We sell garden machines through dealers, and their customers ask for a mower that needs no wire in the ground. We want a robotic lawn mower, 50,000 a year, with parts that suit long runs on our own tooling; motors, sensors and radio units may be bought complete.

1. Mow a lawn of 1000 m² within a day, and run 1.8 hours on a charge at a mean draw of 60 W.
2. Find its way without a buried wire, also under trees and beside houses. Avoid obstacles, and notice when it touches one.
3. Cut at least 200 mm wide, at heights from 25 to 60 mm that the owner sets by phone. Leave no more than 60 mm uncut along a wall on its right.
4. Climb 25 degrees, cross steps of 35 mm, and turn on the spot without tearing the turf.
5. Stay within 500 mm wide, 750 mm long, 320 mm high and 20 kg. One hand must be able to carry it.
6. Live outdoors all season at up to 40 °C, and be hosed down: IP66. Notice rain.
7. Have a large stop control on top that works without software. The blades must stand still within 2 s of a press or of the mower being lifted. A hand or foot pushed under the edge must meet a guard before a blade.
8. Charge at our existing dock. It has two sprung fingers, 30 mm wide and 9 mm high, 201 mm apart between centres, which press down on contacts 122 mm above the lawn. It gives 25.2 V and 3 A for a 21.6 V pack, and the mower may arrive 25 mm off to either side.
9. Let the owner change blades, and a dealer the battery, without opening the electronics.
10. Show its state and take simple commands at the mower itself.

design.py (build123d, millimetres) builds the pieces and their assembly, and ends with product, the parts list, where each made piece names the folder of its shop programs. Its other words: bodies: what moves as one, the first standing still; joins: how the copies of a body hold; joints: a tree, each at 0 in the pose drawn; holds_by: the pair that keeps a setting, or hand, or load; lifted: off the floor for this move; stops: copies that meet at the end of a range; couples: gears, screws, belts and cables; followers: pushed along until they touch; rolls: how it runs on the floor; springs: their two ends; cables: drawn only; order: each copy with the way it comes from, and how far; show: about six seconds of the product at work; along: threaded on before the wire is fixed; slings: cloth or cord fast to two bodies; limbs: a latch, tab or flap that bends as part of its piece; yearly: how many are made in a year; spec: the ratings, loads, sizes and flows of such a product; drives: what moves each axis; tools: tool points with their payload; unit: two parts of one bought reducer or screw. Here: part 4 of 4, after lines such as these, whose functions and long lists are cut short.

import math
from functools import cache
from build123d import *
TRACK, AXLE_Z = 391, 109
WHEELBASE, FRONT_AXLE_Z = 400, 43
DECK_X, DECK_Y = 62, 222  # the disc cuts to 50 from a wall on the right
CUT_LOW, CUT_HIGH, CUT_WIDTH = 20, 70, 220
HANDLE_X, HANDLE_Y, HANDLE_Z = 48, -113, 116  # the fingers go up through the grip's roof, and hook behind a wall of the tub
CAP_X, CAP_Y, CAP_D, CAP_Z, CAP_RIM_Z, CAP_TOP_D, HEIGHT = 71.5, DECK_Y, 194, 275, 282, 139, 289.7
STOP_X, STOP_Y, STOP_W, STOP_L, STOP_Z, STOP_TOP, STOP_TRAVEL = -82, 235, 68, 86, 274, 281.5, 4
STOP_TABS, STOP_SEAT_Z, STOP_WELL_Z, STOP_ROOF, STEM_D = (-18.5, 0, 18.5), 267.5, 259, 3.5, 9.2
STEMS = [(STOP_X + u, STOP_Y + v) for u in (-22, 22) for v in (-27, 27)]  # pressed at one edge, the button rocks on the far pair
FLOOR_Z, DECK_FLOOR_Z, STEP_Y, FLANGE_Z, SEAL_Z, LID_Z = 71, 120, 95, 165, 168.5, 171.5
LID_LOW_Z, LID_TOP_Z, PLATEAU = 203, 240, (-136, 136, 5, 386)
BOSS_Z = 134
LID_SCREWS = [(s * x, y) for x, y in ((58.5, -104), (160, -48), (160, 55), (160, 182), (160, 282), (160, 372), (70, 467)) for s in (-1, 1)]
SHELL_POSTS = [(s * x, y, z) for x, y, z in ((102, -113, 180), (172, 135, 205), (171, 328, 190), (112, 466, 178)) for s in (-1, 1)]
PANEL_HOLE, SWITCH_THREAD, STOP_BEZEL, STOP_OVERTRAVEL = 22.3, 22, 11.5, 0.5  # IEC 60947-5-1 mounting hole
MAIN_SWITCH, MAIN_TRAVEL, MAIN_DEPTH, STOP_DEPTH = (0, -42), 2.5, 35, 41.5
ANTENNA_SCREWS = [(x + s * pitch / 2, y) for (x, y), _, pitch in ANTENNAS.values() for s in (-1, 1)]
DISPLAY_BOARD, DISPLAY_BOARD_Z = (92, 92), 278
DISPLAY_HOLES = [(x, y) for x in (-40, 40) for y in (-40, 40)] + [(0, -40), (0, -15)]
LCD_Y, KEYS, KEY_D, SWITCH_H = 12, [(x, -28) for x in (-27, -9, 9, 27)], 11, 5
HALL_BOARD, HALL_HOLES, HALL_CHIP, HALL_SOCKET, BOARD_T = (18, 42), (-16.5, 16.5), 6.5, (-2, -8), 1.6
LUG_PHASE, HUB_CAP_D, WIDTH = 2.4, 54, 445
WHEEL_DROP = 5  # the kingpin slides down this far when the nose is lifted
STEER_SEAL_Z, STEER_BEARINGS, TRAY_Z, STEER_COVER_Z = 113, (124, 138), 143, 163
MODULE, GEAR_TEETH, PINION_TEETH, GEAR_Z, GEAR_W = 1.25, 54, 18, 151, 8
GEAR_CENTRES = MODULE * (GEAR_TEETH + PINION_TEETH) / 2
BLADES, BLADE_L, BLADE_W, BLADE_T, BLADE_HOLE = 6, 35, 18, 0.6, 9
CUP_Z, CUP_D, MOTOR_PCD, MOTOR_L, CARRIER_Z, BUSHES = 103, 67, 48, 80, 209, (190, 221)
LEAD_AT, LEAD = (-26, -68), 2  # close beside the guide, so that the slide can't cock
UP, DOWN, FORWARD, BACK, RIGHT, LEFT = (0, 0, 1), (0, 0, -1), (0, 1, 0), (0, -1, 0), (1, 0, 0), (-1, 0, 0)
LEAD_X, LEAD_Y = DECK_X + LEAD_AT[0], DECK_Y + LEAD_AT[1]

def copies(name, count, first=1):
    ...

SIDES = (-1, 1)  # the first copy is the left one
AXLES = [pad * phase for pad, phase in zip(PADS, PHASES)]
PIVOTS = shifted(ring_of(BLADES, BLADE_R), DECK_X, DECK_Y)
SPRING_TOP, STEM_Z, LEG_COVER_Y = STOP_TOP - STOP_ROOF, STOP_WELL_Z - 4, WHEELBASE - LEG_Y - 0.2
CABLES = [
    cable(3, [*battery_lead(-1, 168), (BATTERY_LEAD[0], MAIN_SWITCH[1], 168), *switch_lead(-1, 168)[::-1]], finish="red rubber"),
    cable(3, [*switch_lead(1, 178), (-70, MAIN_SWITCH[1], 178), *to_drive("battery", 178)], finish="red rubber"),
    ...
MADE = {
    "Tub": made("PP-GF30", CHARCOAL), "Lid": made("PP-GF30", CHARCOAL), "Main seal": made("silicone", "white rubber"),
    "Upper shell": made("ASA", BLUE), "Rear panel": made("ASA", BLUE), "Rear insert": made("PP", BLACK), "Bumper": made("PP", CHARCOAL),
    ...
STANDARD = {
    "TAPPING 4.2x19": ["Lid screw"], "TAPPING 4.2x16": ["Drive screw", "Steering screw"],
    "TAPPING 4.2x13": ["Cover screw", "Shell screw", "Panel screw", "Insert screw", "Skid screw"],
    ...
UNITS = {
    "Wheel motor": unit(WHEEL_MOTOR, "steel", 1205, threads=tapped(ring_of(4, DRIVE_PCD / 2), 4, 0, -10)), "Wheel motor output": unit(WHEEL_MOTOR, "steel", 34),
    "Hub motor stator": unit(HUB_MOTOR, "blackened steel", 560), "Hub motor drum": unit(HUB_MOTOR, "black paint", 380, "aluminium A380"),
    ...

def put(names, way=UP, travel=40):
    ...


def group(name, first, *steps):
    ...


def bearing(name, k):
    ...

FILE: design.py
def drive_steps(k):
    out, inward = ((LEFT, RIGHT), (RIGHT, LEFT))[k - 1]
    pin_way = [round(v, 4) for v in Plane(AXLES[k - 1]).x_dir]
    return [group(f"axle {k}", f"Axle-{k}", put(bearing("Axle", 2 * k - 1), inward, 30), put(bearing("Axle", 2 * k), out, 50), put(f"Coupling pin-{k}", pin_way, 25)),
            group(f"drive {k}", f"Drive housing-{k}", put(f"Axle seal-{k}", inward), put(f"@axle {k}", inward, 70),
                  put([f"Wheel motor-{k}", f"Wheel motor output-{k}"], inward, 25), put(copies("Screw seal", 4, 4 * k - 3), out), put(copies("Wheel motor screw", 4, 4 * k - 3), out),
                  put(f"Drive O-ring-{k}", inward, 150), put(f"Wheel washer-{k}", out), put(f"Wheel pin-{k}", pin_way, 30)),
            put(f"@drive {k}", out, 155), put(copies("Drive screw", 4, 4 * k - 3), out)]


def wheel_steps(k):
    out = (LEFT, RIGHT)[k - 1]
    return [group(f"wheel {k}", f"Rim-{k}", put(f"Rear tyre-{k}", out, 55)), put(f"@wheel {k}", out, 60),
            put(f"Wheel nut-{k}", out), put(f"Hub cap-{k}", out)]


def wheel_body(k):
    return [f"{name}-{k}" for name in ("Wheel motor output", "Axle", "Coupling pin", "Wheel washer", "Wheel pin", "Rim", "Rear tyre", "Wheel nut", "Hub cap")] + copies("Axle bearing inner", 2, 2 * k - 1)


product = {
    "name": "Robotic lawn mower with three driven wheels",
    "yearly": 50000,
    "pieces": {**{name: {"folder": name.lower().replace(" ", "_"), **words} for name, words in MADE.items()},
               **{name: {"bought": size, **({"finish": "stainless steel"} if size[0] in "TI" and size[1] != "N" else {})} for size, names in STANDARD.items() for name in names}, **UNITS},
    "bodies": {
        "frame": ["Tub-1"],  # the bumper is counted here, though it gives way on its buffers
        "left wheel": wheel_body(1), "right wheel": wheel_body(2),
        "steering gear": ["Steering gear-1", *copies("Kingpin bearing inner", 2)],
        "fork": ["Fork-1", "Kingpin-1", "Circlip-1", "Encoder ring-1", "Drop magnet-1", "Hub motor stator-1", "Hub motor plug-1", "Cable seal-1",
                 *copies("Fork washer", 4), *copies("Fork screw", 4), *copies("Fork pin", 2), *copies("Leg cover", 2), *copies("Leg screw", 2)],
        "front wheel": ["Hub motor drum-1", "Front tyre-1"], "pinion": ["Pinion-1", "Steering motor shaft-1"], "lead screw": ["Lead screw-1"],
        "deck": ["Motor carrier-1", "Lead nut-1", "Blade motor-1", "Blade shield-1", "Ring magnet-3", "Magnet screw-3", "Neck clip-1",
                 *copies("Lead nut screw", 2), *copies("Guide bush", 2), "Blade motor O-ring-1", *copies("Blade motor screw", 3), *copies("Shield screw", 3)],
        "disc": ["Blade motor rotor-1", "Disc hub-1", "Set screw-1", "Hub screw-1", "Blade disc-1", *copies("Disc screw", 3), *copies("Blade insert", BLADES), *copies("Blade screw", BLADES)],
        **{f"blade {k}": [f"Blade-{k}"] for k in range(1, BLADES + 1)},
        "stop button": ["Stop button-1", *copies("Stem washer", len(STEMS)), *copies("Stem screw", len(STEMS))],
        "stop plunger": ["Stop switch plunger-1"], "main button": ["Main switch button-1"]},
    "joins": [
        *[[f"{a}-{k}", f"{b}-{k}", how] for k in (1, 2) for a, b, how in (("Axle seal", "Drive housing", "press"), ("Coupling pin", "Axle", "press"),
          ("Wheel pin", "Axle", "press"), ("Hub cap", "Rim", "snap"))],
        *[[f"Axle bearing {ring}-{k}", f"{seat_name}-{(k + 1) // 2}", "press"] for k in range(1, 5) for ring, seat_name in (("inner", "Axle"), ("outer", "Drive housing"))],
        *[[name, "Kingpin-1", "press"] for name in ("Cable seal-1", "Encoder ring-1")], ["Drop magnet-1", "Encoder ring-1", "glue"],
        *[[name, "Steering housing-1", "press"] for name in ["Kingpin seal-1", *copies("Kingpin bearing outer", 2)]],
        *[[name, "Fork-1", "press"] for name in copies("Fork pin", 2)], ["Pinion-1", "Steering motor shaft-1", "glue"], ["Vent-1", "Tub-1", "snap"],
        *[[name, "Tub-1", "press"] for name in copies("Guide rod", 2)],  # lightly, to stand until the lid shuts them in
        *[[f"Rear tyre-{k}", f"Rim-{k}", "press"] for k in (1, 2)], ["Front tyre-1", "Hub motor drum-1", "press"],  # stretched on over keys
        *[[name, "Motor carrier-1", "press"] for name in copies("Guide bush", 2)],  # knurled, and melted in
        *[[name, "Blade disc-1", "press"] for name in copies("Blade insert", BLADES)],  # knurled, and melted in
        ["Circlip-1", "Kingpin-1", "snap"],  # opened with pliers, and let into its groove
        *[[name, "Bellows-1", "clamp"] for name in ("Hose clip-1", "Neck clip-1", "Tub-1")], ["Display window-1", "Cap-1", "glue"],
        ["Display-1", "Display board-1", "solder"], ["Computer module-1", "Computer board-1", "solder"], ["Radio module-1", "Computer board-1", "solder"],
        # pads and foam stick by their own adhesive faces
        *[[name, "Cooling plate-1", "glue"] for name in copies("Driver pad", 4)], ["Thermal pad-1", "Computer module-1", "glue"], ["Cap seal-1", "Top cover-1", "glue"],
        *[[name, "Battery-1", "glue"] for name in ["Battery band-1", *copies("Battery pad", 2)]]],
    "joints": [
        *[{"name": name, "type": "hinge", "on": "frame", "moves": name, "at": [s * TRACK / 2, 0, AXLE_Z], "axis": LEFT} for name, s in zip(("left wheel", "right wheel"), SIDES)],
        # steering and cutting height have the controller's ranges; their hard stops lie 3 degrees and 1.5 to 2 mm beyond
        {"name": "steering", "type": "hinge", "on": "frame", "moves": "steering gear", "at": [0, WHEELBASE, STEER_BEARINGS[1]], "axis": UP, "range": [-90, 90]},
        # the nose's weight holds the kingpin up against its shoulder; lifted, fork and wheel fall by their own
        {"name": "wheel drop", "type": "slide", "on": "steering gear", "moves": "fork", "at": [0, WHEELBASE, STEER_BEARINGS[1]], "axis": UP, "range": [-WHEEL_DROP, 0],
         "holds_by": "load", "lifted": True},
        {"name": "front wheel", "type": "hinge", "on": "fork", "moves": "front wheel", "at": [0, WHEELBASE, FRONT_AXLE_Z], "axis": LEFT},
        {"name": "pinion", "type": "hinge", "on": "frame", "moves": "pinion", "at": [0, WHEELBASE - GEAR_CENTRES, STEER_COVER_Z], "axis": UP},
        {"name": "cutting height", "type": "slide", "on": "frame", "moves": "deck", "at": [DECK_X, DECK_Y, CARRIER_Z], "axis": UP, "range": [CUT_LOW - CUT_HIGH, 0]},
        {"name": "lead screw", "type": "hinge", "on": "frame", "moves": "lead screw", "at": [LEAD_X, LEAD_Y, BOSS_Z], "axis": UP},
        {"name": "disc", "type": "hinge", "on": "deck", "moves": "disc", "at": [DECK_X, DECK_Y, CUP_Z + 10], "axis": UP},
        *[{"name": f"blade {k + 1}", "type": "hinge", "on": "disc", "moves": f"blade {k + 1}", "at": [x, y, CUT_HIGH + BLADE_T / 2], "axis": UP} for k, (x, y) in enumerate(PIVOTS)],
        {"name": "stop", "type": "slide", "on": "frame", "moves": "stop button", "at": [STOP_X, STOP_Y, STOP_WELL_Z], "axis": UP, "range": [-STOP_TRAVEL, 0]},
        {"name": "stop switch", "type": "slide", "on": "frame", "moves": "stop plunger", "at": [STOP_X, STOP_Y, LID_TOP_Z + STOP_BEZEL], "axis": UP,
         "range": [-STOP_TRAVEL - STOP_OVERTRAVEL, 0]},
        {"name": "main switch", "type": "slide", "on": "frame", "moves": "main button", "at": [*MAIN_SWITCH, FLOOR_Z], "axis": UP, "range": [0, MAIN_TRAVEL],
         "holds_by": ["Main switch button-1", "Main switch-1"]}],
    "followers": [{"joint": "stop switch", "between": ["Stop switch plunger-1", "Stop button-1"], "toward": 1}],
    # a key goes straight down on its web, 0.6 onto its switch
    "limbs": [{"name": f"key {k + 1}", "of": "Keypad-1", "box": [[x - 5.8, y - 5.8, DISPLAY_BOARD_Z + BOARD_T + SWITCH_H], [x + 5.8, y + 5.8, HEIGHT + 1]],
               "at": [CAP_X + x, CAP_Y + y + 5.8, HEIGHT - 3], "axis": RIGHT, "range": [0, 6]} for k, (x, y) in enumerate(KEYS)],
    "stops": [{"joint": "stop", "at": 0, "between": ["Stem washer-1", "Top cover-1"]}, {"joint": "stop", "at": -STOP_TRAVEL, "between": ["Stop button-1", "Stop switch-1"]},
              {"joint": "wheel drop", "at": 0, "between": ["Kingpin-1", "Kingpin bearing inner-1"]},
              {"joint": "wheel drop", "at": -WHEEL_DROP, "between": ["Circlip-1", "Steering gear-1"]}],
    "couples": [{"follows": "pinion", "drive": "steering", "ratio": -GEAR_TEETH / PINION_TEETH, "between": ["Pinion-1", "Steering gear-1"]},
                {"follows": "lead screw", "drive": "cutting height", "ratio": -360 / LEAD, "between": ["Lead screw-1", "Lead nut-1"], "unit": True}],
    "springs": [{"copy": f"Stop spring-{k + 1}", "from": ["frame", [x, y, STOP_WELL_Z]], "to": ["stop button", [x, y, SPRING_TOP]]} for k, (x, y) in enumerate(STEMS)],
    "slings": [["Bellows-1", "frame", "deck"]],  # a rubber bellows that folds between the two, and carries nothing
    "rolls": {"along": FORWARD, "wheels": [["left wheel", "Rear tyre-1"], ["right wheel", "Rear tyre-2"], ["front wheel", "Front tyre-1"]]},
    "drives": [
        *[{"joint": name, "by": [f"Wheel motor-{k}", f"Wheel motor output-{k}"], "rated": 5, "peak": 9, "speed": 318} for k, name in ((1, "left wheel"), (2, "right wheel"))],
        {"joint": "front wheel", "by": ["Hub motor stator-1", "Hub motor drum-1"], "rated": 1.2, "peak": 2, "speed": 800},
        {"joint": "steering", "by": ["Steering motor-1", "Steering motor shaft-1"], "rated": 2.5, "peak": 4, "speed": 120},
        {"joint": "cutting height", "by": ["Lift motor-1", "Lead screw-1"], "rated": 60, "peak": 120, "speed": 3},
        {"joint": "disc", "by": ["Blade motor-1", "Blade motor rotor-1"], "rated": 0.2, "peak": 0.38, "speed": 15000}],
    "tools": [{"on": "Blade disc-1", "at": [DECK_X, DECK_Y, CUT_HIGH], "payload_kg": 0}],
    # Rails. VBAT: the battery, 21.6 V, through the main switch and a 10 A fuse on the drive board. The dock charges it at 25.2 V and 3 A by the two contacts, a fuse, a diode,
    # a shunt and a transistor that only the controller turns on, after it has read the dock's voltage and the pack's thermistor.
    # VM: VBAT through the main relay, precharged through 47 ohm, clamped at 26 V and read back; the controller keeps the motors' sum under 8 A.
    # 5 V, 3 A: a step-down converter on the drive board, fed through a diode each from VBAT and from the dock, so that the dock wakes a mower whose pack has cut out.
    # 3.3 V: 0.3 A from a regulator on the drive board and on the display board, 2 A from a converter on the computer board.
    # Wheel motors (2 A, 4 A peak), hub motor (1.2 A, 2 A peak) and blade motor (3.5 A at 17.5 V, 6.5 A peak at 19 V): each an 8 A three-phase driver on VM, and one cable with
    # its three phases and five Hall wires, and at the rear wheels the brake's two; the four drivers lose 4 W at rated load. Steering motor (0.8 A peak) and lift motor (0.6 A peak, with its pulses): each a 3.6 A bridge on VM.
    # Brakes: a relay each for the blade and the rear wheels closes the winding on itself whenever its coil is dead. The disc then stops in 1.6 s.
    # The rear motors' spring brakes are held open from VM, at about 1.5 W each, and shut when it is cut or the mower stands.
    # Steering encoder, rain electrodes and four Hall boards: a cable each to the controller's inputs. The Hall boards measure their magnets' fields: the bumper's changes
    # by 0.6 mT in 3 mm from a rest value that the controller learns, the deck's by 3 mT a mm near home, the kingpin's from 16 to 6 mT as the front wheel drops.
    # Lift: that drop, or both rear wheels running free. Tilt: the inertial chip. Either lets the brake relays fall, and sets off the buzzer.
    # Near what the LiDAR sees the mower slows to 0.25 m/s, and stops within the bumper's travel.
    # Stop button: it opens the stop switch's two contacts. Without software, each takes the return from all relay coils, which cuts VM and puts the brakes on;
    # a latch keeps it so until a key is pressed.
    # The link cable takes 5 V and a serial line to the computer board; LiDAR, camera, display board and the three antennas hang on that, with a cable each.
    # A cable of several cores is drawn as one, and its board plugs and ring terminals are left out
    "cables": CABLES,
    "order": [
        {"put": ["Tub-1"]}, put("Vent-1", DOWN), put(copies("Skid", 2), DOWN), put(copies("Skid screw", 4), DOWN),
        put(copies("Gland", 2), UP, 70), put(copies("Gland nut", 2), DOWN), put(["Main switch-1", "Main switch button-1"], DOWN, 50), put("Switch nut-2"),
        group("steering housing", "Steering housing-1", put(bearing("Kingpin", 2)), put(bearing("Kingpin", 1), DOWN), put("Kingpin seal-1", DOWN), put("Steering O-ring-1", DOWN)),
        put("@steering housing", UP, 70), put(copies("Steering screw", 4)),
        group("front wheel", ["Hub motor stator-1", "Hub motor drum-1"], put("Front tyre-1", RIGHT, 95)),
        group("fork", "Fork-1", put("Hub motor plug-1", UP, 50), put("Kingpin-1"), put(copies("Fork washer", 4), DOWN), put(copies("Fork screw", 4), DOWN), put("@front wheel", DOWN, 60),
              put(copies("Fork pin", 2), FORWARD), put(copies("Leg cover", 2), BACK), put(copies("Leg screw", 2), BACK)),
        put("@fork", DOWN, 80), put("Cable seal-1"), put("Steering gear-1"), put("Circlip-1"),
        group("steering drive", "Steering cover-1", put(["Steering motor-1", "Steering motor shaft-1"]), put(copies("Steering motor screw", 4), DOWN), put("Pinion-1", DOWN)),
        put("@steering drive"), put(copies("Steering cover screw", 4)), put(["Encoder-1", "Encoder ring-1"]), put(copies("Encoder screw", 2)),
        put("Drop magnet-1"), put("Hall board-4"), put(copies("Hall screw", 2, 7)),
        *drive_steps(1), *drive_steps(2),
        put(copies("Guide rod", 2), UP, 60), put(["Lift motor-1", "Lead screw-1", "Lead nut-1"], UP, 60), put(copies("Lift motor screw", 3)),
        group("bellows", "Bellows-1", put("Hose clip-1", DOWN), put("Neck clip-1")),
        group("deck", "Motor carrier-1", put("Guide bush-1", DOWN), put("Guide bush-2"), put("Ring magnet-3"), put("Magnet screw-3"), put("Blade motor O-ring-1", UP, 130),
              put(["Blade motor-1", "Blade motor rotor-1"], UP, 150), put(copies("Blade motor screw", 3), DOWN), put("Disc hub-1", DOWN),
              put("Hub screw-1", DOWN), put("Set screw-1", RIGHT), put("@bellows", DOWN, 140)),
        put("@deck", UP, 160), put(copies("Lead nut screw", 2)),
        group("cooler", "Cooling plate-1", put(copies("Driver pad", 4))), put("@cooler", UP, 60), put(copies("Board spacer", 6), UP, 60),
        put("Drive board-1", UP, 60), put(copies("Board screw", 6)), put(copies("Hall board", 2), UP, 60), put(copies("Hall screw", 4)),
        group("computer", "Computer board-1", put(["Computer module-1", "Radio module-1"]), put("Thermal pad-1")), put("@computer"), put(copies("Spacer", 4)),
        put("Heat spreader-1"), put(copies("Spreader screw", 4)),
        group("battery", "Battery-1", put("Battery band-1"), put("Battery pad-1", DOWN), put("Battery pad-2")), put("@battery", DOWN, 100),
        group("hatch", "Battery hatch-1", put("Hatch seal-1")), put("@hatch", DOWN), put(copies("Hatch screw", 6), DOWN),
        group("sensors", "Sensor bracket-1", put(["LiDAR-1", "Receiver lens-1", *copies("Emitter lens", 2)], FORWARD), put("Camera-1", FORWARD),
              put(copies("Sensor screw", 4), BACK), put("Visor-1", FORWARD, 70), put(copies("Visor screw", 2), BACK)),
        group("display", "Display board-1", put("Display-1")),
        group("cap", "Cap-1", put("Display window-1"), put("Keypad-1", DOWN), put("@display", DOWN), put(copies("Display screw", len(DISPLAY_HOLES)), DOWN)),
        group("top cover", "Top cover-1", put("Cap seal-1"), put("@cap"), put(copies("Cap screw", 4), DOWN), put(copies("Stop spring", len(STEMS))), put("Stop button-1", UP, 50),
              put(copies("Stem washer", len(STEMS)), DOWN), put(copies("Stem screw", len(STEMS)), DOWN), put(copies("Rain electrode", 2)), put(copies("Electrode nut", 2), DOWN)),
        group("lid", "Lid-1", put([*copies("Grommet", 2), "Twin grommet-1"]), put("Hall board-3", DOWN, 70), put(copies("Hall screw", 2, 5), DOWN),
              put(["Stop switch-1", "Stop switch plunger-1"], UP, 60), put("Switch nut-1", DOWN, 50),
              put(["Antenna-1", "Cell antenna-1", "Wi-Fi antenna-1"], DOWN, 70), put(copies("Antenna screw", len(ANTENNA_SCREWS)), DOWN)),
        put(copies("Buffer", 4), DOWN, 60), put(copies("Buffer screw", 4)),
        put("Main seal-1", UP, 80), put("@lid", UP, 80), put(copies("Lid screw", len(LID_SCREWS)), DOWN, 120),
        put("@sensors", UP, 50), put(copies("Bracket screw", 2)), put("Chimney seal-1"), put(["Display plug-1", "Rain plug-1"]), put("@top cover", UP, 80), put(copies("Cover screw", 4)),
        put("Vent cover-1", DOWN), put(copies("Vent screw", 2), DOWN),
        put("Rear insert-1", BACK, 80), put(copies("Insert screw", 3), DOWN), put("Rear panel-1", BACK, 60), put(copies("Panel screw", 2), DOWN),
        put("Upper shell-1", UP, 170), put(copies("Shell screw", len(SHELL_POSTS)), DOWN),
        group("fascia", "Fascia-1", put(copies("Charging contact", 2), BACK), put(copies("Contact screw", 4)), put(copies("Contact nut", 4), DOWN)),
        group("bumper", "Bumper-1", put(copies("Ring magnet", 2), DOWN), put(copies("Magnet screw", 2), DOWN), put("@fascia", FORWARD, 70), put(copies("Fascia screw", 3))),
        put("@bumper", DOWN, 170), put(copies("Buffer screw", 4, 5), DOWN), put(copies("Charge plug", 2), DOWN), put("Blade shield-1", DOWN, 60), put(copies("Shield screw", 3), DOWN),
        *wheel_steps(1), *wheel_steps(2),
        group("disc", "Blade disc-1", put(copies("Blade insert", BLADES), DOWN), put(copies("Blade", BLADES), DOWN), put(copies("Blade screw", BLADES), DOWN)),
        put("@disc", DOWN), put(copies("Disc screw", 3), DOWN)],
    "show": [{"move": {"main switch": MAIN_TRAVEL}, "seconds": 0.2}, {"move": {"key 4": 6}, "seconds": 0.2}, {"move": {"key 4": 0}, "seconds": 0.2},
             {"move": {"cutting height": -35, "disc": -720}, "seconds": 1.5}, {"move": {"roll": 400, "disc": -2520}, "seconds": 2, "steady": True},
             {"move": {"steering": 90, "disc": -3240}, "seconds": 1}, {"move": {"steering": -45, "disc": -3960}, "seconds": 1},
             {"move": {"steering": 0, "cutting height": 0, "disc": -4320}, "seconds": 1}, {"move": {"stop": -STOP_TRAVEL}, "seconds": 0.3}, {"move": {"stop": 0}, "seconds": 0.3}],
    "spec": {"size": [WIDTH, 655.5, HEIGHT], "grams": 17600, "volts": 21.6, "watts": 60, "ip": 66, "run_hours": 1.8,
             # lifted by its grip, and hanging from its handle; a step met at full speed; a palm on the stop button
             "loads": [{"on": "Rear insert-1", "newtons": 173, "way": UP, "at": [0, HANDLE_Y - 2, HANDLE_Z]}, {"on": "Tub-1", "newtons": 173, "way": BACK, "at": [0, HANDLE_Y, 130]},
                       {"on": "Front tyre-1", "newtons": 400, "way": BACK, "at": [0, WHEELBASE + FRONT_AXLE_Z, FRONT_AXLE_Z]}, {"joint": "stop", "newtons": 150}]}}
